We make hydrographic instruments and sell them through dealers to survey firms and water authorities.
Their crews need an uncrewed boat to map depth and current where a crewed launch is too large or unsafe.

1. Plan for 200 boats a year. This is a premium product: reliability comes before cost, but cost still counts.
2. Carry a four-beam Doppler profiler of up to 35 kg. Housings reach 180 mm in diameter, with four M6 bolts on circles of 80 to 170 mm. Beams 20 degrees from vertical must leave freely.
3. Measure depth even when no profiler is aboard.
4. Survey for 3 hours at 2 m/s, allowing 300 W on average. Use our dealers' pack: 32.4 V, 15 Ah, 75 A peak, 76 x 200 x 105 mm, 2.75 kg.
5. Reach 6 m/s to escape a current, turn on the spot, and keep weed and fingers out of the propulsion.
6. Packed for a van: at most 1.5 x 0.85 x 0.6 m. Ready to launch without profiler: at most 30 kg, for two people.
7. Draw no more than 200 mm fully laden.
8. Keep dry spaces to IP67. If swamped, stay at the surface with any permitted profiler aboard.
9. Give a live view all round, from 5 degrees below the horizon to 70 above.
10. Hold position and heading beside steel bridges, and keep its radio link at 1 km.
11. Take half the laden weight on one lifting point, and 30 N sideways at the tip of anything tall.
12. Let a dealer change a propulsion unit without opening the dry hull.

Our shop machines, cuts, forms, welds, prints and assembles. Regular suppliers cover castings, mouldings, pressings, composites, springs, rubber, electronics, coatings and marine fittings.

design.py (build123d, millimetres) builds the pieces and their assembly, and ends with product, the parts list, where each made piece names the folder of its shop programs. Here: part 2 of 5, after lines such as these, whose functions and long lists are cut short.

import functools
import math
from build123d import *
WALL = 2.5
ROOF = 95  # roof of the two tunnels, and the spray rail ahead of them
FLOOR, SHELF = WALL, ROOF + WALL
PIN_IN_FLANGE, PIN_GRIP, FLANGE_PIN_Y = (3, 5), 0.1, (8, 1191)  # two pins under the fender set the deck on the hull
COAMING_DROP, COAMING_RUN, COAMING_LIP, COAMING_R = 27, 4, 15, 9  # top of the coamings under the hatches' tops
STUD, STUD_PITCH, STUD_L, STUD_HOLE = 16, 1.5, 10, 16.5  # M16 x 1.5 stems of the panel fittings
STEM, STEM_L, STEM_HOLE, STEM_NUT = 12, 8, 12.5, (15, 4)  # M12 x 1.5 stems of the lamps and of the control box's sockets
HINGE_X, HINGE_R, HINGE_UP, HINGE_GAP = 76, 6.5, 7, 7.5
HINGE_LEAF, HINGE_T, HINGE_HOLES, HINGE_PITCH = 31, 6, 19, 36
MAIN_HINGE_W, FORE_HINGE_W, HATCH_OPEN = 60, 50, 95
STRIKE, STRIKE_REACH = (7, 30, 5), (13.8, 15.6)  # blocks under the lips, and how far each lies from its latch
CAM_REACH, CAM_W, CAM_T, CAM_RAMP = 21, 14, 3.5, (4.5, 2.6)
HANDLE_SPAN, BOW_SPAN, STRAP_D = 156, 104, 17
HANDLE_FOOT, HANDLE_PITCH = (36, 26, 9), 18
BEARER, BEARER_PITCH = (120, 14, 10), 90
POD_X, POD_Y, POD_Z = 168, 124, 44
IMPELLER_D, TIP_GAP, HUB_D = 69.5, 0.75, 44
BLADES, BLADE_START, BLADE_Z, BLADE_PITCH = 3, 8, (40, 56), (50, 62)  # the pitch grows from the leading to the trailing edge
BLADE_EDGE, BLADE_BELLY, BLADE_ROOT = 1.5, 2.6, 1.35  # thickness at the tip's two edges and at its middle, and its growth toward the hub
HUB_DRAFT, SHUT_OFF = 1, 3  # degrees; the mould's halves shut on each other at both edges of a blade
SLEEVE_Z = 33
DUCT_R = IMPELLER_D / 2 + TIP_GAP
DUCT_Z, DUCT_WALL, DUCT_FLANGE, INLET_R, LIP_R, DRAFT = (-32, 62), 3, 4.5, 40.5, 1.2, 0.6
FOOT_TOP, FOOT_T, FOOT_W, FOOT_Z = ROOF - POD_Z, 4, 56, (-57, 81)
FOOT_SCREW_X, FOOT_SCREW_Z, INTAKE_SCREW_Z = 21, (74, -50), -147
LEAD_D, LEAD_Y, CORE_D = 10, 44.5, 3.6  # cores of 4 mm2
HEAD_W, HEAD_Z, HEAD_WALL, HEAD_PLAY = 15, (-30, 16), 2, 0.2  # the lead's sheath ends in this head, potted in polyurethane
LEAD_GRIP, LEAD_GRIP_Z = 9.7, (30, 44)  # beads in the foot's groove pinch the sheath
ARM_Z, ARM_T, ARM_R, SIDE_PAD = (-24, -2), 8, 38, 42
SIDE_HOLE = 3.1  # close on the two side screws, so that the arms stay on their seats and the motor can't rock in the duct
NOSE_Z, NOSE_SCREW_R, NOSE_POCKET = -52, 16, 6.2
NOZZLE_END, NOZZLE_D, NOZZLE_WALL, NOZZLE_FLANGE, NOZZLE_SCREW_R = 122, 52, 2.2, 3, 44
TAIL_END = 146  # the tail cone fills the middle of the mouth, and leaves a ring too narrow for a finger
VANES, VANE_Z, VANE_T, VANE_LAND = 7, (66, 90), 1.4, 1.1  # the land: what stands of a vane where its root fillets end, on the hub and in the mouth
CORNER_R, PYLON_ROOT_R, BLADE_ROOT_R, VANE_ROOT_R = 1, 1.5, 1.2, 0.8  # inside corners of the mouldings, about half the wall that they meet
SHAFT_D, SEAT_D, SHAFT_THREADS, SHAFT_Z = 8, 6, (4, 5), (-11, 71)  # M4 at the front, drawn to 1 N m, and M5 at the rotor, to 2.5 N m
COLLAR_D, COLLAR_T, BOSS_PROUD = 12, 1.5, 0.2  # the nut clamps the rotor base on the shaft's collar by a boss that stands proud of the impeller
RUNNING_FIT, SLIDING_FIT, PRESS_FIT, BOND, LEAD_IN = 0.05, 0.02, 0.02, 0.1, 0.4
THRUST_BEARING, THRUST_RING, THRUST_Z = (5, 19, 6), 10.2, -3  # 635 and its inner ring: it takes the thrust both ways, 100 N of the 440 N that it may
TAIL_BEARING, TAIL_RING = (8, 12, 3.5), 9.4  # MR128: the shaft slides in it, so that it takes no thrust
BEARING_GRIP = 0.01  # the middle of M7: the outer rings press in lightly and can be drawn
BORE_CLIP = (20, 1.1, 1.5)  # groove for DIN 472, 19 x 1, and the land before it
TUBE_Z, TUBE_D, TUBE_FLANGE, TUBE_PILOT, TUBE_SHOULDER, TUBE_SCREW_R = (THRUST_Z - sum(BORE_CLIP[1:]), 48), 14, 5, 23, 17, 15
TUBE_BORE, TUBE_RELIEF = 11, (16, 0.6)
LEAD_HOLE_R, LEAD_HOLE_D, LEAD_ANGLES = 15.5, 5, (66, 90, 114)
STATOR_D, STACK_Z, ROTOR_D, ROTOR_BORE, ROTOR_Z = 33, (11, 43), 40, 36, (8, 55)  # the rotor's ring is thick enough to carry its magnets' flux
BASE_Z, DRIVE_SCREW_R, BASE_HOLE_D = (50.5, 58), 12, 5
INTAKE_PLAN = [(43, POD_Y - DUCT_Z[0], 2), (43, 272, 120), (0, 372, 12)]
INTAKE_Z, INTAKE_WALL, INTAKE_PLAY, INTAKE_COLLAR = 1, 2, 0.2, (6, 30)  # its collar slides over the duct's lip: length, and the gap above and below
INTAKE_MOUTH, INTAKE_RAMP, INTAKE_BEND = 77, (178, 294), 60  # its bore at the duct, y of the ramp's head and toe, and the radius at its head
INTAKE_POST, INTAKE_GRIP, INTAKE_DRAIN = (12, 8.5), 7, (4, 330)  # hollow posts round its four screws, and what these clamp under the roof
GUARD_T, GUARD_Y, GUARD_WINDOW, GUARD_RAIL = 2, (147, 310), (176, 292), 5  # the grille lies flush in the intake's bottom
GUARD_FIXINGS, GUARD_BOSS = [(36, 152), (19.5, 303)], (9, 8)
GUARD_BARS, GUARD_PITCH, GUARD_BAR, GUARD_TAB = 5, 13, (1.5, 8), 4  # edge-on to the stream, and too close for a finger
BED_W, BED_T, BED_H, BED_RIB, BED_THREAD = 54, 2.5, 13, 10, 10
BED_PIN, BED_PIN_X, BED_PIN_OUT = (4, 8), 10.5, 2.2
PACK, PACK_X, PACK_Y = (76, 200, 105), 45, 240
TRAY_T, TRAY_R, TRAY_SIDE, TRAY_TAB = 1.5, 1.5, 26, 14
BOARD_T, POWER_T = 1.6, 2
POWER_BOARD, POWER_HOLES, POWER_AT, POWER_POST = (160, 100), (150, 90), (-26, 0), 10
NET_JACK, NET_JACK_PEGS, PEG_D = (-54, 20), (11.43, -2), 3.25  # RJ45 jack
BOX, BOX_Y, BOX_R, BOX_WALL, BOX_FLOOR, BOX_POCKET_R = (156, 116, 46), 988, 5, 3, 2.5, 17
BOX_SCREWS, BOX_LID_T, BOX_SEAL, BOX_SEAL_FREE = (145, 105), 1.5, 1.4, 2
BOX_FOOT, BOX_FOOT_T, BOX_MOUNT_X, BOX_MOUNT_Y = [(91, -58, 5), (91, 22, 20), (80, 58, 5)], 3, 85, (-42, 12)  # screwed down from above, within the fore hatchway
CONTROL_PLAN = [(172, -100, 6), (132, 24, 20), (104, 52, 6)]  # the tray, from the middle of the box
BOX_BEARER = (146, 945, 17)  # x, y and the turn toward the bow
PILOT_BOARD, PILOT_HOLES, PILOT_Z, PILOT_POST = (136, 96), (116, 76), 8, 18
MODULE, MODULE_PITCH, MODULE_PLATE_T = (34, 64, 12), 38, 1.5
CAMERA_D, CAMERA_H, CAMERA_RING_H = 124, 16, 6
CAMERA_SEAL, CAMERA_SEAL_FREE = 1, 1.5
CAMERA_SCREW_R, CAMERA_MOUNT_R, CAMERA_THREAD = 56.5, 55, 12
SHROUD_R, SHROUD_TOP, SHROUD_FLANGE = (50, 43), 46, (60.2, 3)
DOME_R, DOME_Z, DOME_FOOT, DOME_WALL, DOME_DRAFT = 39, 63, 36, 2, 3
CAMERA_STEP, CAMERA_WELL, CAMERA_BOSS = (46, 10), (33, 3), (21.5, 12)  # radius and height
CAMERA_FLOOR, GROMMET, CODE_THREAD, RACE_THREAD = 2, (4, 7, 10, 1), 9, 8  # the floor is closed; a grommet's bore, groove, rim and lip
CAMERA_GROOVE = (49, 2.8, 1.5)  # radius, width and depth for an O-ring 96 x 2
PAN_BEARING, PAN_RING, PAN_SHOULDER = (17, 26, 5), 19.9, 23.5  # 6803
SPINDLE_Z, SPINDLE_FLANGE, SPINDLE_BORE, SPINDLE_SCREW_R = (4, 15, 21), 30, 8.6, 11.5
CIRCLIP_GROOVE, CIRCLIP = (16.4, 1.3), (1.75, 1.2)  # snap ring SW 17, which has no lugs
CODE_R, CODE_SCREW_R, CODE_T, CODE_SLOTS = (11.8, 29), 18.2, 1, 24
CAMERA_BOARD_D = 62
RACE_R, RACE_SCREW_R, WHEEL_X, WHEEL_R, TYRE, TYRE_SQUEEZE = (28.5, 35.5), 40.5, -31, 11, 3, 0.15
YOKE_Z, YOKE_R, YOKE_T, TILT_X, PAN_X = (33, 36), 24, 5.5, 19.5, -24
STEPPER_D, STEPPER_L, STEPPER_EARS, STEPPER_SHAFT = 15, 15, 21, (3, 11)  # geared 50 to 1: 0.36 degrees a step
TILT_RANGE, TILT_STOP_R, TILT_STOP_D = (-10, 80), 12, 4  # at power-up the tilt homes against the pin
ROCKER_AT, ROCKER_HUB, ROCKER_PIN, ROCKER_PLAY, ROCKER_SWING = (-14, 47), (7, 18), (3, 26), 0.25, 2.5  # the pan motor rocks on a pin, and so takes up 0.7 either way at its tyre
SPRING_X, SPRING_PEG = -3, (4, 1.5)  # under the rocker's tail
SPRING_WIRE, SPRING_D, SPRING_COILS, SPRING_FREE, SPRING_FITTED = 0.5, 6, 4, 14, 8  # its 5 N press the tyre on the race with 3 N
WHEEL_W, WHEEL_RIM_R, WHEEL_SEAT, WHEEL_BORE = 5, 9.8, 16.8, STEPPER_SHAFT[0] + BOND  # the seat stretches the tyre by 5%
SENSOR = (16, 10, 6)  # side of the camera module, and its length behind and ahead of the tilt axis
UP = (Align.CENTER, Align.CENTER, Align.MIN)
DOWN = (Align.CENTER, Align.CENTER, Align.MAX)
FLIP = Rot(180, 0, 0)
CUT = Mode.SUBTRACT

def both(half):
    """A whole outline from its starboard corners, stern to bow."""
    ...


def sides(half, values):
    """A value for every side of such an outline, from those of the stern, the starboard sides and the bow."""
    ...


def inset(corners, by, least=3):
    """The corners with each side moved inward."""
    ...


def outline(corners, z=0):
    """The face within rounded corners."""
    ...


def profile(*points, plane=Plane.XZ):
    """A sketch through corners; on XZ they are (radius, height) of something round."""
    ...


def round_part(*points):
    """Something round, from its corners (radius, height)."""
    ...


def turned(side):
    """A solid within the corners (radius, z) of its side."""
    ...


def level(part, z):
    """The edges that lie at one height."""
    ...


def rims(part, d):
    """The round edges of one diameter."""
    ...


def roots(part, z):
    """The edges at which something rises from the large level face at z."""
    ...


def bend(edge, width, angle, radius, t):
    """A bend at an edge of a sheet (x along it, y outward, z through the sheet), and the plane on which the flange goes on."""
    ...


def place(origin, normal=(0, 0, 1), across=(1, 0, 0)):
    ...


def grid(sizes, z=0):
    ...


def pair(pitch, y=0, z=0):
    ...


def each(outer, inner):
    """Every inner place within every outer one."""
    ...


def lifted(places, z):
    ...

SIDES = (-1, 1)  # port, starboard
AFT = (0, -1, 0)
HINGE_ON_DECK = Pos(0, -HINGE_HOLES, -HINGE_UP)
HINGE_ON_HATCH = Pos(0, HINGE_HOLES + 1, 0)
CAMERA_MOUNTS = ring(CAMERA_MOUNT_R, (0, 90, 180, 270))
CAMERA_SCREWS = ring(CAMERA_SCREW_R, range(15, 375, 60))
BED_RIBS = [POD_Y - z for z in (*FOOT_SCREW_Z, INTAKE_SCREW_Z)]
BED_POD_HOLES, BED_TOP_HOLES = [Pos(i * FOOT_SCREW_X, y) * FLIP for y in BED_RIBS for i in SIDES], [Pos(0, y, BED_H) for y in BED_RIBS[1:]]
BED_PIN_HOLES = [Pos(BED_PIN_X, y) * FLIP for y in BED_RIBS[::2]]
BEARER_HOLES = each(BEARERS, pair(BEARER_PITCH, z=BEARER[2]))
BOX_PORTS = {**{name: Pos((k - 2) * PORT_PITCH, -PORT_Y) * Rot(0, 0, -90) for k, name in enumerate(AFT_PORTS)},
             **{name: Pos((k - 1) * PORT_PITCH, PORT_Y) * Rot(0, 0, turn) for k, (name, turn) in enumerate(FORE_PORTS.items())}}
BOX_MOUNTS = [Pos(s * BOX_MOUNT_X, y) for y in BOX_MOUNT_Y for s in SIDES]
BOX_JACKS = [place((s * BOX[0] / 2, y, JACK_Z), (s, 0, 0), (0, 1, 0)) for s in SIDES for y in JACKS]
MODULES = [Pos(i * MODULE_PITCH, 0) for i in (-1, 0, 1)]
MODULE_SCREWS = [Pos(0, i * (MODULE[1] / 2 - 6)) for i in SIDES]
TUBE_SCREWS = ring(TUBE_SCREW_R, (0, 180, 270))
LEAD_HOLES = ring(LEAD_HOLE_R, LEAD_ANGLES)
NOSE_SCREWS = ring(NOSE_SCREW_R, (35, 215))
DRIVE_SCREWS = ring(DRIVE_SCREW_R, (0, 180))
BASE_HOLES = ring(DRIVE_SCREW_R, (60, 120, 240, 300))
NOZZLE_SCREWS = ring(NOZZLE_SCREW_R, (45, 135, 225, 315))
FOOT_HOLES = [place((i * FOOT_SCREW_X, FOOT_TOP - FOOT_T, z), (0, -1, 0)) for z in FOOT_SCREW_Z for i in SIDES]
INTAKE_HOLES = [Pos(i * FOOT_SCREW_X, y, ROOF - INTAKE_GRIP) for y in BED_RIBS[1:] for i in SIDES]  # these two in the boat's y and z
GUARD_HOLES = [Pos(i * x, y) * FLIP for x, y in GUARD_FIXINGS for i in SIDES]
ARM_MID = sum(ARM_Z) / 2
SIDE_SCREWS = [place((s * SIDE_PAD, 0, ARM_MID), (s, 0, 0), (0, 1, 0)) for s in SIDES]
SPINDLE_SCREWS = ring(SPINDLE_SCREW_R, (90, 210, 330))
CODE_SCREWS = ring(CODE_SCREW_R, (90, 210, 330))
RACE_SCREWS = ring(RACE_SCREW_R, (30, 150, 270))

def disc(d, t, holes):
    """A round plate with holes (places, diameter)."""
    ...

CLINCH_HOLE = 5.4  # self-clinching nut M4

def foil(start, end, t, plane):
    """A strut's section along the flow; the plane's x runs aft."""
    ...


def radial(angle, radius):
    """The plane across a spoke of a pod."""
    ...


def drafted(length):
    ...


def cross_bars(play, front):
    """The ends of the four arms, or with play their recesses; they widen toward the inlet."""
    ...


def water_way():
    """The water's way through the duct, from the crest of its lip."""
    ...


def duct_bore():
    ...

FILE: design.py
def lead_groove():
    """The slot in which the potting head slides in from the inlet, and behind it the groove into which the lead is pressed."""
    top, wide, (toe, heel) = Plane.XZ.offset(-FOOT_TOP), HEAD_W + 2 * HEAD_PLAY, FOOT_Z
    from_aft = (Align.CENTER, Align.MAX)
    with BuildPart() as p:
        for end, floor in ((HEAD_Z[1] + 1, ARM_R), (ARM_Z[1], DUCT_R - 2)):
            with BuildSketch(top), Locations((0, end + drafted(FOOT_TOP - floor))):
                Rectangle(wide + 2 * drafted(FOOT_TOP - DUCT_R + 2), end - toe + 4, align=from_aft)
            extrude(amount=FOOT_TOP - floor, taper=DRAFT)
        deep = FOOT_TOP - LEAD_Y + LEAD_D / 2 + 0.2
        with BuildPart() as groove:
            with BuildSketch(top), Locations((0, heel + 4)):
                Rectangle(LEAD_D + 1, heel - HEAD_Z[1] + 6, align=from_aft)
            extrude(amount=deep, taper=1)
            fillet(groove.edges().filter_by(Axis.Z).group_by(Axis.Y)[0], PYLON_ROOT_R)
            with Locations(*[top.location * at for z in LEAD_GRIP_Z for at in pair(LEAD_GRIP + 4, z)]):
                Cone(2, 2 + 2 * drafted(deep), deep, align=UP, mode=CUT)
    return p.part


def joint_face(z):
    """The outline of the flanges between duct and nozzle."""
    return outline([(*tuple(Vector(r, 0).rotate(Axis.Z, 45 * k))[:2], radius) for k, (r, radius) in enumerate([(40, 39), (NOZZLE_SCREW_R + 7, 5)] * 4)], z)


def foot_section():
    """Of the duct's foot, and a little wider; its underside has draft."""
    half, under = FOOT_W / 2 + 1, lambda x: (x, FOOT_TOP - FOOT_T - drafted(FOOT_SCREW_X - abs(x)))
    return profile(under(-half), under(0), under(half), (half, FOOT_TOP), (-half, FOOT_TOP), plane=Plane.XY)


def pylon_section():
    """Wide round the potting head, and narrow along the lead."""
    (nose, tail), wide, narrow = HEAD_Z, HEAD_W / 2 + DUCT_WALL + 0.3, LEAD_D / 2 + DUCT_WALL + 0.5
    return Plane.XZ.offset(-FOOT_TOP) * outline(both([(wide, nose + 1, 2.5), (wide, tail + 4, 6), (narrow, tail + 9, 6), (narrow, DUCT_Z[1] - 3, 2.5)]))


def duct_moulding():
    """Moulded between two halves that part on its upright middle plane, with a core from each end and one from the top."""
    (front, back), (toe, heel), half = DUCT_Z, FOOT_Z, FOOT_W / 2
    with BuildPart() as p:
        with BuildSketch(Plane.XZ):
            with BuildLine():
                lip = TangentArc((INLET_R - LIP_R, front), (INLET_R, front + LIP_R), tangent=(1, 0))
                side = FilletPolyline(lip @ 1, (INLET_R, 2), (DUCT_R + DUCT_WALL + drafted(back - 16), 16), (DUCT_R + DUCT_WALL, back), radius=20)
                Polyline(side @ 1, (0, back), (0, front), lip @ 0)
            make_face()
        revolve(axis=Axis.Z)
        with BuildPart():  # foot
            extrude(foot_section(), 100, both=True)
            extrude(Plane.XZ * outline(both([(0, toe, 90), (half, toe + 1, 7), (half, heel - 1, 7), (0, heel, 90)])), 100, both=True, mode=Mode.INTERSECT)
        extrude(pylon_section(), FOOT_TOP - DUCT_R + 1)
        fillet(p.edges(Select.NEW), PYLON_ROOT_R)
        with BuildPart():  # flange
            extrude(joint_face(back), -DUCT_FLANGE)
            extrude(profile((-50, back), (-50, back - DUCT_FLANGE + drafted(50)), (0, back - DUCT_FLANGE), (50, back - DUCT_FLANGE + drafted(50)), (50, back)), 50, both=True, mode=Mode.INTERSECT)
        fillet(p.edges(Select.NEW).filter_by(GeomType.ELLIPSE), CORNER_R)
        with Locations(*SIDE_SCREWS):
            Cylinder(5, 3, align=DOWN)
            Hole(SIDE_HOLE / 2, 6)
        add([duct_bore(), lead_groove()], mode=CUT)
        with Locations((0, 0, back)):  # pilot of the nozzle
            Cylinder(DUCT_R + 1.8, 3, align=DOWN, mode=CUT)
            with Locations(*NOZZLE_SCREWS):
                Hole(2, DUCT_FLANGE)
    return p.part


def make_duct():
    with BuildPart() as p:
        add(duct_moulding())
        with Locations(*FOOT_HOLES[:2]):
            CounterSinkHole(2.25, 4.5, FOOT_T + 1, 90)
        with Locations(*FOOT_HOLES[2:]):  # the intake lies under these
            Hole(2.25, FOOT_T + 1)
    return p.part


def make_stator_base():
    """The hub that carries the motor, on four foil arms; the upper one is hollow for the cores, and carries the head in which their lead is potted."""
    front = ARM_Z[0]
    with BuildPart() as p:
        Cylinder(HUB_D / 2, -front, align=DOWN)
        for angle in (0, 90, 180, 270):
            extrude(foil(ARM_Z[0] + 0.5, ARM_Z[1] - 0.5, ARM_T - 0.4, radial(angle, HUB_D / 2 - 2)), ARM_R - HUB_D / 2 + 1)
        with BuildPart():  # shoes in the duct's recesses
            add(cross_bars(0, front))
            Hole(DUCT_R)
        (nose, tail), top = HEAD_Z, FOOT_TOP - 2 * HEAD_PLAY
        with BuildPart():  # potting head
            with BuildSketch(Plane.XZ.offset(-top)), Locations((0, (nose + tail) / 2)):
                RectangleRounded(HEAD_W, tail - nose, 2)
            extrude(amount=top - DUCT_R + 1)
            with Locations((0, ARM_R + HEAD_PLAY, ARM_Z[1])):
                Box(HEAD_W, ARM_R, tail - nose, align=(Align.CENTER, Align.MAX, Align.MIN), mode=CUT)
            add(water_way(), mode=CUT)
        with BuildSketch(Plane.XZ.offset(-top)), Locations((0, (nose + tail) / 2)):
            RectangleRounded(HEAD_W - 2 * HEAD_WALL, tail - nose - 6 * HEAD_WALL, 2)
        extrude(amount=top - LEAD_Y + LEAD_D / 2 + 0.2, mode=CUT)
        with Locations((0, LEAD_Y, tail)):
            Hole(LEAD_D / 2 + 0.1, 4 * HEAD_WALL)
        with Locations((0, 0, front)):
            Cylinder(HUB_D / 2 - 2.5, -front - 5, align=UP, mode=CUT)
        with Locations(*lifted(NOSE_SCREWS, front + 3)):
            Cylinder(4, -front - 7, align=UP)
            Cylinder(1.15, 12, align=UP, mode=CUT)
        Hole(TUBE_PILOT / 2 + 0.15)
        with Locations(*TUBE_SCREWS):
            Hole(1.7)
        with Locations(*LEAD_HOLES):
            Hole(LEAD_HOLE_D / 2)
        with BuildSketch(radial(90, HUB_D / 2 - 4)):
            with Locations((ARM_MID, 0)):
                SlotOverall(13, CORE_D + 0.6)
        extrude(amount=ARM_R, mode=CUT)
        with Locations(*SIDE_SCREWS):
            Hole(1.15, 17)
    return p.part


NOSE_SEAT = ARM_Z[0] - 2  # under the heads of the nose's screws


def make_nose_cone():
    back, r = ARM_Z[0], HUB_D / 2
    with BuildPart() as p:
        with BuildSketch(Plane.XZ):
            with Locations((0, back)):
                Ellipse(r, back - NOSE_Z)
                Ellipse(r - 5, back - NOSE_Z - 3, mode=CUT)
                Rectangle(r, back - NOSE_Z, align=(Align.MIN, Align.MAX), mode=Mode.INTERSECT)
            with Locations((r - 5, back)):  # pilot
                Rectangle(2.3, 3, align=(Align.MIN, Align.MIN))
        revolve(axis=Axis.Z)
        with Locations(*lifted(NOSE_SCREWS, back + 3)):
            Cylinder(3.2, 5, align=DOWN)
        with Locations(*lifted(NOSE_SCREWS, back)):
            Cylinder(4.6, 12, align=DOWN)
        with BuildSketch(Plane.XY.offset(NOSE_SEAT)):  # the heads' pockets are open to the outside
            for at in NOSE_SCREWS:
                SlotCenterPoint(1.5 * at.position, at.position, NOSE_POCKET)
        extrude(amount=NOSE_Z - NOSE_SEAT, mode=CUT)
        with Locations(*lifted(NOSE_SCREWS, NOSE_SEAT)):
            Hole(1.6)
    return p.part


def stator_tube_side():
    """Corners (radius, z) from the front."""
    (front, back), pilot, tube = TUBE_Z, TUBE_PILOT / 2 - 0.05, (TUBE_D - RUNNING_FIT) / 2
    return [(pilot - 0.5, front), (pilot, front + 0.5), (pilot, 0), (HUB_D / 2, 0), (HUB_D / 2, TUBE_FLANGE), (TUBE_SHOULDER / 2, TUBE_FLANGE),
            (TUBE_SHOULDER / 2, STACK_Z[0]), (tube, STACK_Z[0]), (tube, back - 0.3), (tube - 0.3, back)]


def bearing_seats():
    """Corners (radius, z) from each mouth inward."""
    (front, back), shoulder = TUBE_Z, THRUST_Z + THRUST_BEARING[2]
    thrust, tail = ((outside - BEARING_GRIP) / 2 for _, outside, _ in (THRUST_BEARING, TAIL_BEARING))
    return ([(thrust + LEAD_IN, front), (thrust, front + LEAD_IN), (thrust, shoulder), (TUBE_RELIEF[0] / 2, shoulder), (TUBE_RELIEF[0] / 2, shoulder + TUBE_RELIEF[1])],
            [(tail + 0.3, back), (tail, back - 0.3), (tail, back - TAIL_BEARING[2])])


def make_stator_tube():
    with BuildPart() as p:
        add(turned(stator_tube_side()))
        Hole(TUBE_BORE / 2)
        add([turned(side) for side in bearing_seats()], mode=CUT)
        with Locations((0, 0, THRUST_Z)):
            Cylinder(BORE_CLIP[0] / 2, BORE_CLIP[1], align=DOWN, mode=CUT)
        with Locations(*TUBE_SCREWS):
            Hole(1.5)  # M3
        with Locations(*LEAD_HOLES):
            Hole(LEAD_HOLE_D / 2)
    return p.part


BOSS_END = DUCT_Z[1] + BOSS_PROUD


def rotor_base_side():
    """Corners (radius, z) from the front: spigot, rim and boss."""
    (front, back), spigot, boss = BASE_Z, (ROTOR_BORE - RUNNING_FIT) / 2, COLLAR_D / 2
    return [(spigot - 0.5, front), (spigot, front + 0.5), (spigot, ROTOR_Z[1]), (ROTOR_D / 2, ROTOR_Z[1]), (ROTOR_D / 2, back - CORNER_R), (ROTOR_D / 2 - CORNER_R, back),
            (boss, back), (boss, BOSS_END - 0.3), (boss - 0.3, BOSS_END)]


def make_rotor_base():
    with BuildPart() as p:
        add(turned(rotor_base_side()))
        with Locations((0, 0, BOSS_END)):
            Hole(SEAT_D / 2)  # H7
        chamfer(rims(p, SEAT_D), LEAD_IN)
        with Locations(*lifted(DRIVE_SCREWS, BASE_Z[1])):
            Hole(1.5)  # M3
        with Locations(*lifted(BASE_HOLES, BASE_Z[1])):  # cooling water leaves here
            Hole(BASE_HOLE_D / 2)
    return p.part


SEAT_START, SEAT_END, RELIEF, NECKS = THRUST_Z + 0.5, DUCT_Z[1] - 1, 1.5, (3.1, 3.9)  # a thread's relief lies beyond each seat


def shaft_side():
    """Corners (radius, z) from the front: thread, seat of the thrust bearing, journal, collar, seat of the rotor, thread."""
    (front, back), (nose, tail), (fore_neck, aft_neck) = SHAFT_Z, [d / 2 for d in SHAFT_THREADS], [d / 2 for d in NECKS]
    bearing, run, seat, shoulder = (THRUST_BEARING[0] - SLIDING_FIT) / 2, (SHAFT_D - SLIDING_FIT) / 2, (SEAT_D + PRESS_FIT) / 2, THRUST_Z + THRUST_BEARING[2]
    return [(nose - 0.4, front), (nose, front + 0.4), (nose, SEAT_START - RELIEF), (fore_neck, SEAT_START - RELIEF), (fore_neck, SEAT_START),
            (bearing - 0.3, SEAT_START), (bearing, SEAT_START + 0.3), (bearing, shoulder), (run - 0.15, shoulder), (run, shoulder + 0.5), (run, BASE_Z[0] - COLLAR_T),
            (COLLAR_D / 2, BASE_Z[0] - COLLAR_T), (COLLAR_D / 2, BASE_Z[0]), (seat, BASE_Z[0]), (seat, SEAT_END - 0.5), (seat - 0.15, SEAT_END),
            (aft_neck, SEAT_END), (aft_neck, SEAT_END + RELIEF), (tail, SEAT_END + RELIEF), (tail, back - 0.5), (tail - 0.5, back)]


def make_shaft():
    return turned(shaft_side())


def blade_line():
    """Radial planes through the middle of a blade; no blade hides the next, so that a plain mould opens."""
    (start, end), (first, last) = BLADE_Z, BLADE_PITCH
    turn = lambda k: 360 * (end - start) / (last - first) * math.log(1 + k / 8 * (last - first) / first)
    return [Plane(Pos(0, 0, start + k / 8 * (end - start)) * Rot(0, 0, BLADE_START + turn(k)) * Rot(90 + SHUT_OFF * (k / 4 - 1), 0, 0)) for k in range(9)]


def blade():
    """A helical blade, with the strip of hub ahead of it, whose draft runs the other way."""
    inner, hub, tip = HUB_D / 2 - 1, HUB_D / 2 + 0.4, IMPELLER_D / 2
    with BuildPart() as p:
        for k, plane in enumerate(blade_line()):
            half = (BLADE_EDGE + (BLADE_BELLY - BLADE_EDGE) * math.sin(math.pi * k / 8)) / 2
            root, strip = BLADE_ROOT * half, plane.origin.Z - SLEEVE_Z + 1
            with BuildSketch(plane):
                Polygon((inner, -strip), (hub, -strip), (hub + strip * math.tan(math.radians(HUB_DRAFT)), -root), (tip + 1, -half), (tip + 1, half), (inner, root), align=None)
        loft()
    return p.part


def impeller():
    hub, can, floor, back = HUB_D / 2 + 0.3, ROTOR_D / 2 + 0.1, BASE_Z[1], DUCT_Z[1]
    mouth, long = can + drafted(floor - SLEEVE_Z), back - SLEEVE_Z + 2
    with BuildPart() as p:
        with Locations((0, 0, back)):
            Cone(hub, hub - long * math.tan(math.radians(HUB_DRAFT)), long, align=DOWN)
        with PolarLocations(0, BLADES):
            add(blade())
        with Locations((0, 0, SLEEVE_Z)):  # the tips and the front face
            Cylinder(IMPELLER_D / 2, long, align=UP, mode=Mode.INTERSECT)
        helices = [e for e in p.edges().filter_by(GeomType.BSPLINE) if e.length > IMPELLER_D / 2 and e.center().Z > BLADE_Z[0]]
        fillet([e for e in helices if math.hypot(e.center().X, e.center().Y) < hub + 1], BLADE_ROOT_R)
        revolve(profile((0, SLEEVE_Z), (mouth + LEAD_IN, SLEEVE_Z), (mouth, SLEEVE_Z + LEAD_IN), (can, floor), (0, floor)), mode=CUT)
        fillet(rims(p, 2 * can), CORNER_R)
        with BuildSketch(Plane.XY.offset(BASE_Z[1])):  # it sits round the rotor base's boss, and two screws drive it
            Circle(COLLAR_D / 2 + 0.1)
            with Locations(*DRIVE_SCREWS):
                Circle(1.7)
            with Locations(*BASE_HOLES):
                Circle(BASE_HOLE_D / 2)
        extrude(amount=DUCT_Z[1] - BASE_Z[1], mode=CUT)
    return p.part


def make_port_impeller():
    return impeller()


def make_starboard_impeller():
    with BuildPart() as p:
        add(impeller())
        mirror(about=Plane.YZ, mode=Mode.REPLACE)
    return p.part


def nozzle_body(wall):
    """The water's way through the nozzle; with wall, the nozzle's outside."""
    with BuildPart() as p:
        with BuildSketch(Plane.XZ):
            with BuildLine():
                Polyline((NOZZLE_D / 2 + wall, NOZZLE_END), (0, NOZZLE_END), (0, DUCT_Z[1]), (DUCT_R + wall, DUCT_Z[1]))
                TangentArc((DUCT_R + wall, DUCT_Z[1]), (NOZZLE_D / 2 + wall, NOZZLE_END), tangent=(-drafted(1), 1))
            make_face()
        revolve(axis=Axis.Z)
    return p.part


def tail_cone(wall):
    """The hub behind the impeller; with wall, its hollow."""
    front, widest, r = DUCT_Z[1] + 1.5, VANE_Z[1], HUB_D / 2 - wall
    tip = (2 - wall / 4, TAIL_END - 2.5 * wall)
    with BuildPart() as p:
        with BuildSketch(Plane.XZ):
            with BuildLine():
                Polyline(tip, (0, tip[1]), (0, front), (r + drafted(widest - front) * (1 if wall else -1), front), (r, widest))
                TangentArc((r, widest), tip, tangent=(-drafted(5), 1))
            make_face()
        revolve(axis=Axis.Z)
    return p.part


def vane_sweep():
    """The cone on which the vanes' trailing edges lie, from the hub to the nozzle's mouth."""
    return round_part((0, VANE_Z[1]), (HUB_D / 2 + VANE_LAND, VANE_Z[1]), (NOZZLE_D / 2 - VANE_LAND, NOZZLE_END), (0, NOZZLE_END))


def make_nozzle():
    """Seven vanes carry the tail cone and take the swirl out of the jet."""
    front, nose, tail = DUCT_Z[1], VANE_Z[0] + VANE_T / 2, VANE_T / 2 + drafted(NOZZLE_END - VANE_Z[0])
    with BuildPart() as vanes:
        with BuildSketch(*[radial(90 + k * 360 / VANES, HUB_D / 2 - 1) for k in range(VANES)]):
            with BuildLine():
                flanks = Polyline((nose, -VANE_T / 2), (NOZZLE_END, -tail), (NOZZLE_END, tail), (nose, VANE_T / 2))
                TangentArc(flanks @ 1, flanks @ 0, tangent=flanks % 1)
            make_face()
        extrude(amount=DUCT_R)
        add(nozzle_body(1), mode=Mode.INTERSECT)
        add(vane_sweep(), mode=CUT)
    with BuildPart() as p:
        add(nozzle_body(NOZZLE_WALL))
        extrude(joint_face(front), NOZZLE_FLANGE)
        fillet(roots(p, front + NOZZLE_FLANGE), CORNER_R)
        with Locations(*NOZZLE_SCREWS):
            Hole(1.7)
        add(nozzle_body(0), mode=CUT)
        revolve(profile((DUCT_R, front - 2.8), (DUCT_R + 1.1, front - 2.8), (DUCT_R + 1.6, front - 2.3), (DUCT_R + 1.6, front), (DUCT_R, front)))  # pilot
        add(tail_cone(0) - vane_sweep())  # the hub under the vanes
        add(vanes.part)
        fillet(p.edges(Select.NEW), VANE_ROOT_R)
        add(tail_cone(0) & vane_sweep())
        add(tail_cone(NOZZLE_WALL), mode=CUT)
    return p.part


POD_AXIS = Pos(0, POD_Y, POD_Z) * Rot(90, 0, 0)  # of a pod, seen from its intake
INTAKE_FLOOR, INTAKE_RUN = INTAKE_Z + GUARD_T + INTAKE_WALL, drafted(ROOF - INTAKE_Z)


def intake_side():
    """Corners (y, z, radius) of the water's way from the grille to the duct."""
    (head, toe), aft, seat, ceiling = INTAKE_RAMP, INTAKE_PLAN[0][1], INTAKE_Z + GUARD_T, 2 * POD_Z - INTAKE_FLOOR
    return [(aft, 0, 0), (toe + seat * (toe - head) / (ceiling - seat), 0, 0), (head, ceiling, INTAKE_BEND), (aft, ceiling, 0)]


def intake_plan(aft, side):
    return inset(both(INTAKE_PLAN), sides(INTAKE_PLAN, [aft, side, side]), CORNER_R + 0.5)


def intake_prism(top, bottom):
    """Between the roof and the keel's plane; at each, its aft face and its sides are set in by so much."""
    return Solid.make_loft([outline(intake_plan(*by), z).outer_wire() for by, z in ((top, ROOF), (bottom, INTAKE_Z))], ruled=True)


def intake_way():
    wall, run = INTAKE_WALL, INTAKE_RUN
    with BuildPart() as p:
        add(intake_prism((wall + run, wall + 2 * run), (wall, wall + run)))
        extrude(Plane.YZ * outline(intake_side()), POD_Z, both=True, mode=Mode.INTERSECT)
        fillet([e for e in p.edges(Select.NEW) if e.center().Z > INTAKE_Z + 0.1], CORNER_R)
    return p.part


def foot_seat():
    """The room for the duct's foot in the intake's top."""
    with BuildPart() as p:
        extrude(POD_AXIS * Pos(0, 0, FOOT_Z[0] - 1) * foot_section(), FOOT_W / 2, dir=AFT)
    return p.part


def intake_hollow():
    """The room over the ramp, round the posts and the grille's bosses, with the seat of the duct's foot."""
    wall, run, post, (boss, high) = INTAKE_WALL, INTAKE_RUN, INTAKE_POST[0] / 2, GUARD_BOSS
    with BuildPart() as p:
        add(intake_prism((wall, wall), (wall + run, wall + run)))
        with BuildSketch(Plane.YZ) as ramp:  # and the floor ahead of its toe
            add(outline(inset(intake_side(), -wall, 0)))
            Rectangle(INTAKE_PLAN[-1][1], INTAKE_FLOOR, align=(Align.MIN, Align.MIN))
            fillet(ramp.vertices().filter_by(lambda v: abs(v.Y - INTAKE_FLOOR) < 0.01).sort_by(Axis.X)[-2], 3 * wall)
        extrude(amount=POD_Z, both=True, mode=CUT)
        fillet(p.edges(Select.NEW), CORNER_R)
        with Locations(*lifted(INTAKE_HOLES, INTAKE_GRIP)):
            Cone(post + drafted(ROOF), post, ROOF, align=DOWN, mode=CUT)
        fillet([e for e in p.edges(Select.NEW) if e.center().Z < ROOF - 1], CORNER_R)
        with Locations(*lifted(GUARD_HOLES[2:], -INTAKE_Z - GUARD_T)):
            Cone(boss / 2 - drafted(high), boss / 2, high, align=DOWN, mode=CUT)
        add(foot_seat())
    return p.part


def make_intake():
    """A fairing that is open to the roof and floods; under its ramp the water rises to the duct."""
    (long, gap), (boss, high), bore = INTAKE_COLLAR, GUARD_BOSS, INTAKE_POST[1] / 2
    seat, front, ring, wall = INTAKE_Z + GUARD_T, DUCT_Z[0], INLET_R + INTAKE_PLAY, INTAKE_WALL
    with BuildPart() as p:
        add(intake_prism((0, 0), (0, INTAKE_RUN)))
        add([intake_hollow(), intake_way()], mode=CUT)
        with Locations(POD_AXIS * Pos(0, 0, front)):
            Hole(INTAKE_MOUTH / 2, 2 * wall)
        with BuildPart():  # collar
            add(POD_AXIS * round_part((ring, front), (ring + wall, front), (ring + wall - drafted(long), front + long), (ring + LEAD_IN, front + long)))
            Box(gap, 2 * INTAKE_PLAN[-1][1], ROOF, align=UP, mode=CUT)
        with BuildSketch(Plane.XZ.offset(-INTAKE_PLAN[0][1])), Locations(*pair(2 * GUARD_FIXINGS[0][0], INTAKE_Z)):  # lugs for the grille
            Rectangle(boss, high + GUARD_T, align=(Align.CENTER, Align.MIN))
        extrude(amount=INTAKE_PLAN[0][1] - GUARD_Y[0], taper=DRAFT)
        with Locations(*INTAKE_HOLES):
            Cone(bore + drafted(ROOF), bore, ROOF, align=DOWN, mode=CUT)
            Cylinder(2.25, INTAKE_GRIP, align=UP, mode=CUT)
        with Locations((0, sum(GUARD_Y) / 2, seat)):  # seat of the grille
            Box(2 * POD_Z, GUARD_Y[1] - GUARD_Y[0] + 2 * INTAKE_PLAY, GUARD_T, align=DOWN, mode=CUT)
        with Locations(*each([Pos(0, 0, seat)], GUARD_HOLES)):
            Hole(2, high - wall + 0.5)
        with Locations((0, INTAKE_DRAIN[1], INTAKE_FLOOR)):
            Hole(INTAKE_DRAIN[0] / 2, INTAKE_FLOOR)
    return p.part


GUARD_BAR_X = [GUARD_PITCH * (k - (GUARD_BARS - 1) / 2) for k in range(GUARD_BARS)]

def make_weed_guard():
    """The grille's frame: its aft rail is the intake's lip, and both cross rails are notched for the bars."""
    (aft, fore), (start, end) = GUARD_Y, GUARD_WINDOW
    with BuildPart() as p:
        with BuildSketch():
            add(outline(intake_plan(aft - INTAKE_PLAN[0][1], INTAKE_RUN)))
            with Locations((0, (aft + fore) / 2)):
                Rectangle(2 * POD_Z, fore - aft, mode=Mode.INTERSECT)
            with BuildSketch(mode=CUT):
                add(outline(intake_plan(0, INTAKE_RUN + GUARD_RAIL)))
                with Locations((0, (start + end) / 2)):
                    Rectangle(2 * POD_Z, end - start, mode=Mode.INTERSECT)
                    with Locations(*[(x, 0) for x in GUARD_BAR_X]):
                        Rectangle(GUARD_BAR[0] + 2 * BOND, end - start + 2 * (GUARD_TAB + BOND))
        extrude(amount=GUARD_T)
        with Locations(*GUARD_HOLES):
            CounterSinkHole(1.7, 3.4, counter_sink_angle=90)
    return p.part


def make_guard_bar():
    """Its flush lower edge lets weed slide aft and off; x runs forward."""
    (start, end), (t, high) = GUARD_WINDOW, GUARD_BAR
    with BuildPart() as p:
        with BuildSketch():
            Polygon((start - GUARD_TAB, 0), (end + GUARD_TAB, 0), (end + GUARD_TAB, GUARD_T), (end, GUARD_T), (end - 1.5 * high, high), (start + high / 2, high), (start, GUARD_T), (start - GUARD_TAB, GUARD_T), align=None)
        extrude(amount=t)
    return p.part


def make_drive_bed():
    """Pinned and bonded on the tunnel's roof: takes the pod's screws in blind holes, and cools the speed controller."""
    with BuildPart() as p:
        with Locations((0, (BED_RIBS[0] + BED_RIBS[2]) / 2)):
            Box(BED_W, BED_RIBS[2] - BED_RIBS[0] + BED_RIB, BED_T, align=UP)
        with Locations(*[(0, y) for y in BED_RIBS]):
            Box(BED_W, BED_RIB, BED_H, align=UP)
        with Locations(*BED_POD_HOLES, *BED_TOP_HOLES):
            Hole(2, BED_THREAD)  # M4
        with Locations(*BED_PIN_HOLES):
            Hole(BED_PIN[0] / 2, BED_PIN[1])  # H7
    return p.part


# ---------------------------------------------------------------- trays, control box and boards


def make_battery_tray():
    half, length = PACK[0] / 2 + 0.5, PACK[1] + 2 * TRAY_TAB
    with BuildPart() as p:
        with BuildSketch():
            RectangleRounded(2 * half, length, 3)
            with GridLocations(0, 62, 1, 3):
                Circle(24, mode=CUT)
            with GridLocations(0, PACK[1] + TRAY_TAB, 1, 2):
                Circle(2.25, mode=CUT)
        extrude(amount=TRAY_T)
        for s in SIDES:
            turn, plane = bend(Plane((s * half, 0, 0), (0, -s, 0), (0, 0, 1)), length - 6, 90, TRAY_R, TRAY_T)
            add(turn)
            extrude(profile((3 - length / 2, 0), (length / 2 - 3, 0), (length / 2 - 3, TRAY_SIDE / 2), (length / 2 - 12, TRAY_SIDE), (12 - length / 2, TRAY_SIDE), (3 - length / 2, TRAY_SIDE / 2), plane=plane), TRAY_T)
    return p.part


CONTROL_TRAY = Pos(0, BOX_Y, SHELF + BEARER[2])


def make_control_tray():
    """Bridges the bilge; its two edges are folded down."""
    with BuildPart() as p:
        extrude(outline(both(CONTROL_PLAN)), TRAY_T)
        with BuildSketch():
            with Locations((0, -16)):
                RectangleRounded(BOX[0] - 16, BOX[1], 12)
            with Locations(*pair(BOX[0] + 66, BOX_BEARER[1] - BOX_Y)):
                SlotOverall(86, 30, rotation=90)
            with Locations(*BOX_MOUNTS):
                Circle(CLINCH_HOLE / 2)
            with Locations(*[(at.position.X, at.position.Y - BOX_Y) for at in BEARER_HOLES[4:]]):
                Circle(2.25)
        extrude(amount=TRAY_T, mode=CUT)
        for s, y, width in ((-1, CONTROL_PLAN[0][1], 290), (1, CONTROL_PLAN[-1][1], 150)):
            turn, plane = bend(Plane((0, y, 0), (s, 0, 0), (0, 0, 1)), width, -90, TRAY_R, TRAY_T)
            add(turn)
            extrude(profile((-width / 2, 0), (width / 2, 0), (width / 2, 9), (-width / 2, 9), plane=plane), TRAY_T)
    return p.part


BOX_POCKET = (BOX[0] - 2 * BOX_WALL, BOX[1] - 2 * BOX_WALL)
BOX_THREAD = 9  # depth of the M3 holes in its corners


def make_control_box():
    with BuildPart() as p:
        with BuildSketch():
            RectangleRounded(BOX[0], BOX[1], BOX_R)
        extrude(amount=BOX[2])
        extrude(outline(both(BOX_FOOT)), BOX_FOOT_T)
        with Locations(*BOX_MOUNTS):
            Hole(2.25, BOX_FOOT_T)
        with BuildSketch(Plane.XY.offset(BOX_FLOOR)):
            RectangleRounded(*BOX_POCKET, BOX_POCKET_R)
        extrude(amount=BOX[2], mode=CUT)
        with Locations(*grid(BOX_SCREWS, BOX[2])):
            Hole(1.5, BOX_THREAD)
        with Locations(*grid(PILOT_HOLES, BOX_FLOOR)):  # clinch standoffs
            Hole(2.1, BOX_FLOOR)
        with Locations(*BOX_JACKS):
            Hole(3.175, BOX_WALL + 1)  # SMA, 1/4-36
    return p.part


def box_cover(t, window):
    with BuildPart() as p:
        with BuildSketch():
            RectangleRounded(BOX[0], BOX[1], BOX_R)
            with Locations(*grid(BOX_SCREWS)):
                Circle(1.7, mode=CUT)
            if window:
                RectangleRounded(BOX_POCKET[0] - 2, BOX_POCKET[1] - 2, BOX_POCKET_R + 3, mode=CUT)
            else:
                with Locations(*BOX_PORTS.values()):
                    Circle(STEM_HOLE / 2, mode=CUT)
        extrude(amount=t)
    return p.part


def make_box_lid():
    return box_cover(BOX_LID_T, False)


def make_box_gasket():
    return box_cover(BOX_SEAL_FREE, True)


def make_module_plate():
    with BuildPart() as p:
        with BuildSketch():
            RectangleRounded(PILOT_HOLES[0] + 12, PILOT_HOLES[1] + 12, 6)
            with Locations(*grid(PILOT_HOLES), *each(MODULES, MODULE_SCREWS)):
                Circle(1.7, mode=CUT)
            with Locations(*[(0, i * (PILOT_HOLES[1] / 2 + 6)) for i in SIDES]):  # the leads come up here
                RectangleRounded(PILOT_HOLES[0] - 16, 20, 4, mode=CUT)
            with Locations(*MODULES):
                SlotOverall(36, 20, rotation=90, mode=CUT)
        extrude(amount=MODULE_PLATE_T)
    return p.part


def board(sizes, t, radius, holes):
    with BuildPart() as p:
        with BuildSketch():
            RectangleRounded(*sizes, radius)
            with Locations(*grid(holes)):
                Circle(1.6, mode=CUT)
        extrude(amount=t)
    return p.part


def make_power_board():
    return board(POWER_BOARD, POWER_T, 4, POWER_HOLES)


def make_autopilot_board():
    with BuildPart() as p:
        add(board(PILOT_BOARD, BOARD_T, 12, PILOT_HOLES))
        with Locations(*each([Pos(*NET_JACK)], pair(*NET_JACK_PEGS))):
            Hole(PEG_D / 2)
    return p.part


def make_camera_board():
    return disc(CAMERA_BOARD_D, BOARD_T, [([Pos()], 9), (SPINDLE_SCREWS, 3.2)])


# ---------------------------------------------------------------- camera


def make_camera_gasket():
    return disc(CAMERA_D, CAMERA_SEAL_FREE, [([Pos()], 2 * CAMERA_STEP[0]), (CAMERA_MOUNTS, 4.5)])


BEARING_Z = CAMERA_BOSS[1] - PAN_BEARING[2]


def make_camera_base():
    groove, width, deep = CAMERA_GROOVE
    with BuildPart() as p:
        revolve(profile((PAN_SHOULDER / 2, CAMERA_FLOOR), (GROMMET[1] / 2, CAMERA_FLOOR), (GROMMET[1] / 2, 0), (CAMERA_D / 2, 0), (CAMERA_D / 2, CAMERA_H), (groove + width / 2, CAMERA_H), (groove + width / 2, CAMERA_H - deep),
                        (groove - width / 2, CAMERA_H - deep), (groove - width / 2, CAMERA_H), (CAMERA_STEP[0], CAMERA_H), CAMERA_STEP, (CAMERA_WELL[0], CAMERA_STEP[1]), CAMERA_WELL,
                        (CAMERA_BOSS[0], CAMERA_WELL[1]), CAMERA_BOSS, (PAN_BEARING[1] / 2, CAMERA_BOSS[1]), (PAN_BEARING[1] / 2, BEARING_Z), (PAN_SHOULDER / 2, BEARING_Z)))
        chamfer(rims(p, PAN_BEARING[1]).sort_by(Axis.Z)[-1], LEAD_IN)
        with Locations(*lifted(CAMERA_SCREWS, CAMERA_H)):
            Hole(1.5, CAMERA_THREAD)  # M3
        with Locations(*lifted(RACE_SCREWS, CAMERA_STEP[1])):
            Hole(1.5, RACE_THREAD)  # M3
        with Locations(*lifted(CODE_SCREWS, CAMERA_BOSS[1])):
            Hole(1.5, CODE_THREAD)  # M3
        with Locations(*each(CAMERA_MOUNTS, FLIP)):
            Hole(2, CAMERA_THREAD)  # M4
    return p.part


def make_camera_ring():
    """Its screws clamp the shroud's flange hard on the base, and so the O-ring; its skirt stays clear of the base."""
    top, (flange, t) = CAMERA_H + CAMERA_RING_H, SHROUD_FLANGE
    with BuildPart() as p:
        revolve(profile((flange + 0.4, CAMERA_H + 0.7), (CAMERA_D / 2, CAMERA_H + 0.7), (CAMERA_D / 2, top - 0.6), (CAMERA_D / 2 - 0.6, top), (SHROUD_R[0] + 0.3, top), (SHROUD_R[0] + 0.3, CAMERA_H + t), (flange + 0.4, CAMERA_H + t)))
        with Locations(*lifted(CAMERA_SCREWS, top)):
            CounterSinkHole(1.7, 3.4, counter_sink_angle=90)
    return p.part


def dome_radius(z, wall=0):
    """Of the dome's skirt, which has draft."""
    lean = math.radians(DOME_DRAFT)
    return (DOME_R - wall) / math.cos(lean) + (DOME_Z - z) * math.tan(lean)


def make_camera_shroud():
    (low, high), (flange, t), knee = SHROUD_R, SHROUD_FLANGE, CAMERA_H + CAMERA_RING_H
    with BuildPart() as p:
        revolve(profile((low - 3, CAMERA_H), (flange, CAMERA_H), (flange, CAMERA_H + t), (low, CAMERA_H + t), (low, knee + 2), (high + 1, SHROUD_TOP - 1), (high - 0.5, SHROUD_TOP),
                        (dome_radius(SHROUD_TOP) + 0.1, SHROUD_TOP), (dome_radius(DOME_FOOT) + 0.1, DOME_FOOT), (low - 3, knee + 1)))
        with Locations(*CAMERA_SCREWS):
            Hole(1.7)
    return p.part


def dome_body(wall, foot):
    r, lean = DOME_R - wall, math.radians(DOME_DRAFT)
    with BuildPart() as p:
        with BuildSketch(Plane.XZ):
            with BuildLine():
                crown = RadiusArc((0, DOME_Z + r), (r * math.cos(lean), DOME_Z + r * math.sin(lean)), r)
                Polyline(crown @ 1, (dome_radius(foot, wall), foot), (0, foot), crown @ 0)
            make_face()
        revolve(axis=Axis.Z)
    return p.part


def make_camera_dome():
    with BuildPart() as p:
        add(dome_body(0, DOME_FOOT))
        add(dome_body(DOME_WALL, DOME_FOOT - 1), mode=CUT)
    return p.part


RACE_Z = DOME_Z - WHEEL_R + TYRE_SQUEEZE


def make_pan_race():
    """The fixed ring on which the friction wheel runs."""
    (inner, outer), foot = RACE_R, CAMERA_STEP[1]
    with BuildPart() as p:
        revolve(profile((outer - 2, foot), (CAMERA_STEP[0] - 0.3, foot), (CAMERA_STEP[0] - 0.3, foot + 2.5), (outer, foot + 2.5), (outer, RACE_Z), (inner, RACE_Z), (inner, RACE_Z - 2.5), (outer - 2, RACE_Z - 2.5)))
        with Locations(*RACE_SCREWS):
            Hole(1.7)
    return p.part


def make_code_ring():
    """Keeps the pan bearing in its seat; the optical switch counts its slots, and finds the bow by the one that is three times as wide."""
    with BuildPart() as p:
        add(disc(2 * CODE_R[1], CODE_T, [([Pos()], 2 * CODE_R[0]), (CODE_SCREWS, 3.4)]))
        with BuildSketch():
            with PolarLocations(CODE_R[1] - 4.5, CODE_SLOTS):
                SlotOverall(5, 3)
            with PolarLocations(CODE_R[1] - 4.5, 1, 180 / CODE_SLOTS):
                RectangleRounded(5, 9, 1.4)
        extrude(amount=CODE_T, mode=CUT)
    return p.part


def pan_spindle_side():
    (foot, under, top), seat, (groove, width) = SPINDLE_Z, PAN_BEARING[0] / 2 + 0.005, CIRCLIP_GROOVE
    return [(seat - 0.5, foot), (seat, foot + 0.5), (seat, BEARING_Z - width), (groove / 2, BEARING_Z - width), (groove / 2, BEARING_Z), (seat, BEARING_Z), (seat, CAMERA_BOSS[1]),
            (seat + 1.2, CAMERA_BOSS[1]), (seat + 1.2, under), (SPINDLE_FLANGE / 2, under), (SPINDLE_FLANGE / 2, top)]


def make_pan_spindle():
    _, under, top = SPINDLE_Z
    with BuildPart() as p:
        add(turned(pan_spindle_side()))
        Hole(SPINDLE_BORE / 2)
        chamfer(rims(p, SPINDLE_BORE), LEAD_IN)
        with Locations(*lifted(SPINDLE_SCREWS, top)):
            Hole(1.5, top - under)  # M3
    return p.part


TILT_MOTOR = place((TILT_X, 0, DOME_Z), (-1, 0, 0), (0, 1, 0))
PAN_MOTOR = place((PAN_X - 1, 0, DOME_Z), (-1, 0, 0), (0, 1, 0))


# The stop pin meets the cradle's lower edge when the camera looks up, and its lug when it looks down.
TILT_STOP_ANGLE = TILT_RANGE[1] - 90 - math.degrees(math.acos((SENSOR[0] + TILT_STOP_D) / 2 / TILT_STOP_R))
TILT_LUG = -TILT_STOP_R * math.sin(math.radians(TILT_STOP_ANGLE - TILT_RANGE[0])) - TILT_STOP_D / 2


ROCKER_AXIS = place((ROCKER_AT[0], 0, ROCKER_AT[1]), AFT)
ROCKER_Z = YOKE_Z[1] + SPRING_FITTED  # the rocker's underside


def motor_cheek(x, foot, half, hole):
    """The upright on which a stepper's ears are screwed."""
    shoulder = STEPPER_EARS / 2 + 1
    with BuildPart() as p:
        with BuildSketch(Plane.YZ.offset(x)):
            Polygon((-half, foot), (half, foot), (shoulder, DOME_Z - 6), (shoulder, DOME_Z), (-shoulder, DOME_Z), (-shoulder, DOME_Z - 6), align=None)
            with Locations((0, DOME_Z)):
                SlotCenterToCenter(STEPPER_EARS, 8)
                Circle(hole / 2, mode=CUT)
                with Locations(*pair(STEPPER_EARS)):
                    Circle(0.85, mode=CUT)
        extrude(amount=YOKE_T)
    return p.part


def make_pan_yoke():
    """The turning platform: the tilt motor's cheek on one side of the camera, the lugs of the pan motor's rocker on the other."""
    (low, high), (pivot_x, pivot_z), (hub, wide), (pin, long), (peg, reach) = YOKE_Z, ROCKER_AT, ROCKER_HUB, ROCKER_PIN, SPRING_PEG
    swing = math.sin(math.radians(ROCKER_SWING))
    with BuildPart() as p:
        with BuildSketch(Plane.XY.offset(low)):
            Circle(YOKE_R)
            with Locations(*[(0, i * (YOKE_R + 2)) for i in SIDES]):  # the leads come up here
                RectangleRounded(22, 18, 3, mode=CUT)
        extrude(amount=high - low)
        with Locations(*lifted(SPINDLE_SCREWS, SPINDLE_Z[2] + BOARD_T)):
            Cylinder(3.5, low - SPINDLE_Z[2] - BOARD_T, align=UP)
            Hole(1.7)
        add(motor_cheek(TILT_X - YOKE_T, high, 8, 5))
        with BuildSketch(Plane.YZ.offset(TILT_X - YOKE_T)), Locations((0, DOME_Z)), PolarLocations(TILT_STOP_R, 1, TILT_STOP_ANGLE):
            Circle(TILT_STOP_D / 2)
        extrude(amount=-5)
        with BuildPart():  # lugs
            with BuildSketch(Plane(ROCKER_AXIS)):
                Circle(hub / 2)
                Rectangle(hub, pivot_z - high, align=(Align.CENTER, Align.MAX))
                Circle((pin - PIN_GRIP) / 2, mode=CUT)
            extrude(amount=long / 2, both=True)
            Box(4 * YOKE_R, wide + 2 * ROCKER_PLAY, 2 * DOME_Z, mode=CUT)
        with Locations((SPRING_X, 0, high)):  # the spring's peg and a post under the cheek stop the rocker
            Cylinder(peg / 2, SPRING_FITTED - reach - (SPRING_X + peg / 2 - pivot_x) * swing, align=UP)
        with Locations((PAN_X + 1 + peg / 2, 0, high)):
            Cylinder(peg / 2, SPRING_FITTED - (pivot_x - PAN_X - 1) * swing, align=UP)
    return p.part


def make_pan_rocker():
    """Carries the pan motor; the spring under its tail presses the wheel down on the race."""
    (pivot_x, pivot_z), (hub, wide), (peg, reach) = ROCKER_AT, ROCKER_HUB, SPRING_PEG
    with BuildPart() as p:
        add(motor_cheek(PAN_X, ROCKER_Z, wide / 2, STEPPER_D + 0.5))
        with BuildSketch(Plane(ROCKER_AXIS)):
            Circle(hub / 2)
            Rectangle(pivot_x - PAN_X - 1, 2 * (pivot_z - ROCKER_Z), align=(Align.MAX, Align.CENTER))
        extrude(amount=wide / 2, both=True)
        with Locations((pivot_x, 0, ROCKER_Z)):  # tail
            Box(SPRING_X + SPRING_D / 2 + 0.5 - pivot_x, SPRING_D + 2, pivot_z - ROCKER_Z, align=(Align.MIN, Align.CENTER, Align.MIN))
        with Locations((SPRING_X, 0, ROCKER_Z)):
            Cylinder(peg / 2, reach, align=DOWN)
        with Locations(ROCKER_AXIS):
            Cylinder((ROCKER_PIN[0] + ROCKER_PLAY) / 2, wide, mode=CUT)
    return p.part


def make_pan_spring():
    return round_part((SPRING_D / 2 - SPRING_WIRE, 0), (SPRING_D / 2, 0), (SPRING_D / 2, SPRING_FITTED), (SPRING_D / 2 - SPRING_WIRE, SPRING_FITTED))


SENSOR_SCREWS = [place((i * 5, -SENSOR[1] - 2.5, 0), AFT) for i in SIDES]


def make_tilt_cradle():
    """Sits on the tilt motor's shaft; its origin is the middle of the dome."""
    side, back, _ = SENSOR
    with BuildPart() as p:
        with BuildSketch(Plane.YZ.offset(side / 2 + 0.2)):
            Circle(side / 2)
            Rectangle(back + 2.5, side, align=(Align.MAX, Align.CENTER))
            Rectangle(TILT_STOP_R + 0.5, 2 * TILT_LUG, align=(Align.MIN, Align.CENTER))
            Circle((STEPPER_SHAFT[0] + BOND) / 2, mode=CUT)
            with Locations((0, 1 + BOND / 2)):  # flat of the bore
                Rectangle(4, 1, align=(Align.CENTER, Align.MIN))
        extrude(amount=TILT_X - YOKE_T - side / 2 - 0.7)
        with Locations((0.1, -back - 1.25, 0)):
            Box(side + 0.2, 2.5, side)
        with Locations(*SENSOR_SCREWS):
            Hole(1.2, 3)
    return p.part


def make_pan_wheel():
    rim, seat = WHEEL_RIM_R, WHEEL_SEAT / 2
    with BuildPart() as p:
        add(turned([(rim, -WHEEL_W / 2), (rim, -TYRE / 2), (seat, -TYRE / 2), (seat, TYRE / 2), (rim, TYRE / 2), (rim, WHEEL_W / 2)]))
        Hole(WHEEL_BORE / 2)
    return p.part


# ---------------------------------------------------------------- bought: fasteners


def screw(d, length, head, socket):
    """A screw with its head's corners (radius, height) and a hexagon socket (across flats, depth)."""
    with BuildPart() as p:
        revolve(profile((0, -length), (0.39 * d, -length), (d / 2, 0.11 * d - length), *head, (0, head[-1][1])))
        with BuildSketch(Plane.XY.offset(head[-1][1])):
            RegularPolygon(socket[0] / 2, 6, major_radius=False)
        extrude(amount=-socket[1], mode=CUT)
    return p.part


def button_screw(d, length):
    r, k = 0.95 * d, 0.55 * d
    return screw(d, length, [(d / 2, 0), (r, 0), (r, 0.15 * k), (0.8 * r, 0.6 * k), (0.42 * r, k)], (0.6 * d, 0.3 * d))


def cap_screw(d, length):
    r = {2: 1.9, 3: 2.75}[d]
    return screw(d, length, [(d / 2, 0), (r, 0), (r, 0.9 * d), (r - 0.1 * d, d)], (0.8 * d, 0.5 * d))


def countersunk_screw(d, length):
    return screw(d, length, [(d / 2, -0.62 * d), (1.12 * d, 0)], (0.62 * d, 0.45 * d))


def tapping_screw(d, length):
    r, k = 0.95 * d, 0.83 * d
    with BuildPart() as p:
        revolve(profile((0, -length), (0.1 * d, -length), (d / 2, 0.8 * d - length), (d / 2, 0), (r, 0), (r, 0.55 * k), (0.65 * r, k), (0, k)))
        with Locations(Pos(0, 0, k), Pos(0, 0, k) * Rot(0, 0, 90)):
            Box(d, 0.2 * d, k, mode=CUT)
    return p.part


def dowel(d, length):
    return turned([(0.4 * d, 0), (d / 2, 0.1 * d), (d / 2, length - 0.1 * d), (0.4 * d, length)])


def make_clinch_nut():
    return round_part((2, -0.9), (CLINCH_HOLE / 2, -0.9), (CLINCH_HOLE / 2, 0), (3.95, 0), (3.95, 2), (2, 2))


def thumb_screw(d, length):
    with BuildPart() as p:
        revolve(profile((0, -length), (d / 2, -length), (d / 2, 0), (d, 0), (d, 1.5 * d), (0, 1.5 * d)))
        with BuildSketch(Plane.XY.offset(1.5 * d)):
            Circle(2 * d)
            with PolarLocations(2 * d, 18):
                Circle(0.1 * d, mode=CUT)
        extrude(amount=0.85 * d)
    return p.part


def hexagon(flats, high, bore):
    with BuildPart() as p:
        with BuildSketch():
            RegularPolygon(flats / 2, 6, major_radius=False)
            Circle(bore / 2, mode=CUT)
        extrude(amount=high)
    return p.part


def lock_nut(d):
    flats, body, high = {4: (7, 3.2, 5), 5: (8, 4.7, 6.2)}[d]
    with BuildPart() as p:
        add(hexagon(flats, body, d))
        revolve(profile((d / 2, body), (0.47 * flats, body), (0.4 * flats, high), (d / 2, high)))
    return p.part


def sleeve(bore, outside, start, end):
    return round_part((bore / 2, start), (outside / 2, start), (outside / 2, end), (bore / 2, end))


def o_ring(bore, cord):
    with BuildPart() as p:
        Torus((bore + cord) / 2, cord / 2)
    return p.part


def make_pilot_post():
    with BuildPart() as p:
        add(hexagon(5.5, PILOT_POST, 3))
        with Locations((0, 0, -6)):
            Cylinder(1.5, PILOT_POST - 2, align=UP)
    return p.part


# ---------------------------------------------------------------- bought: deck fittings


def stem(length=STUD_L, d=STUD, bore=0):
    """The corners of a fitting's threaded stem, up to the face that lies on the shell."""
    return [(bore / 2, -length), (d / 2 - 0.8, -length), (d / 2, 0.8 - length), (d / 2, 0)]


def handle(span, reach, lift, taper, corner):
    """A rubber strap between two bolted feet; it stands out along y, lifted by an angle."""
    wide, deep, high = HANDLE_FOOT
    with BuildPart() as p:
        with BuildSketch():
            with Locations(*pair(span, 5)):
                RectangleRounded(wide, deep, 8)
        extrude(amount=high)
        fillet(level(p, high), 1.5)
        plane = Plane((0, 14, high + 0.5)).rotated((lift, 0, 0))
        with BuildLine(plane) as path:
            FilletPolyline((-span / 2, 0), (taper - span / 2, reach), (span / 2 - taper, reach), (span / 2, 0), radius=corner)
        with BuildSketch(Plane(path.line @ 0, z_dir=path.line % 0)):
            Circle(STRAP_D / 2)
        sweep()
        with Locations(path.line @ 0, path.line @ 1):
            Sphere(STRAP_D / 2 + 0.5)
        with Locations(*each(pair(span), pair(HANDLE_PITCH))):
            Hole(2.75)
    return p.part


def hinge_holes(seat):
    return each([seat], pair(HINGE_PITCH, z=HINGE_T))


def fixed_leaf(width):
    """With the outer knuckles and the pin; the origin is on the hinge's axis."""
    with BuildPart() as p:
        with BuildSketch(Plane.XY.offset(-HINGE_UP)):
            with Locations((0, -HINGE_LEAF / 2)):
                RectangleRounded(width, HINGE_LEAF, 3)
        extrude(amount=HINGE_T)
        Cylinder(HINGE_R, width, rotation=(0, 90, 0))
        Box(width / 2 + 0.4, 2 * HINGE_R + 1, 3 * HINGE_R, mode=CUT)
        Cylinder(2.5, width, rotation=(0, 90, 0))
        with Locations(*hinge_holes(HINGE_ON_DECK)):
            CounterSinkHole(2.25, 4.5, HINGE_T + 1, 90)
    return p.part


def moving_leaf(width, foot):
    """Cranked over the hatch's rim; a lug on its knuckle stops it when open."""
    on_hatch = lambda along, out: tuple((foot * Pos(0, along, out)).position)[1:]
    low, crank = on_hatch(1, 0), on_hatch(7, HINGE_T)
    with BuildPart() as p:
        extrude(profile((HINGE_R + 0.5, low[1]), low, on_hatch(HINGE_LEAF, 0), on_hatch(HINGE_LEAF, HINGE_T), crank, (HINGE_R + 0.5, HINGE_R), plane=Plane.YZ), width / 2, both=True)
        with BuildSketch(Plane.YZ):
            Circle(HINGE_R)
            Polygon((0, low[1]), (HINGE_R + 1, low[1]), (HINGE_R + 1, HINGE_R), (0, HINGE_R), align=None)
            with Locations(Rot(0, 0, -HATCH_OPEN) * Pos(0, HINGE_T - HINGE_UP)):
                Rectangle(HINGE_R + 4, 6, align=(Align.MAX, Align.MIN))
            Circle(2.55, mode=CUT)
        extrude(amount=width / 4, both=True)
        with Locations(*hinge_holes(foot * HINGE_ON_HATCH)):
            CounterSinkHole(2.25, 4.5, HINGE_T + 1, 90)
    return p.part


CAM_Z = -COAMING_DROP - WALL - STRIKE[2]  # the cam's top, under the strike


def make_latch_body():
    return round_part(*stem(14, bore=8.1), (10, 0), (10, 2), (8.5, 3), (4.05, 3))


def make_latch_knob():
    with BuildPart() as p:
        revolve(profile((0, CAM_Z), (4, CAM_Z), (4, 3), (7, 3), (6, 12), (0, 12)))
        with BuildSketch(Plane.XY.offset(12)):
            SlotOverall(30, 12)
        extrude(amount=8)
        fillet(level(p, 20), 3)
        with Locations((0, 0, CAM_Z)):
            Box(5.5, 5.5, CAM_T, align=DOWN)
    return p.part


def make_latch_cam():
    """Its ramps draw the hatch down on the gasket."""
    half, (run, drop) = CAM_W / 2, CAM_RAMP
    with BuildPart() as p:
        with BuildSketch(Plane.XY.offset(CAM_Z)):
            with Locations(((CAM_REACH - half) / 2, 0)):
                SlotOverall(CAM_REACH + half, CAM_W)
            Rectangle(5.5, 5.5, mode=CUT)
        extrude(amount=-CAM_T)
        for s in SIDES:
            extrude(profile((s * (half - run), CAM_Z), (s * half, CAM_Z), (s * half, CAM_Z - drop), plane=Plane.YZ.offset(4.5)), CAM_REACH, dir=(1, 0, 0), mode=CUT)
        with Locations((0, 0, CAM_Z - CAM_T)):  # head of its screw
            Cylinder(4.5, 2.5, align=DOWN)
    return p.part
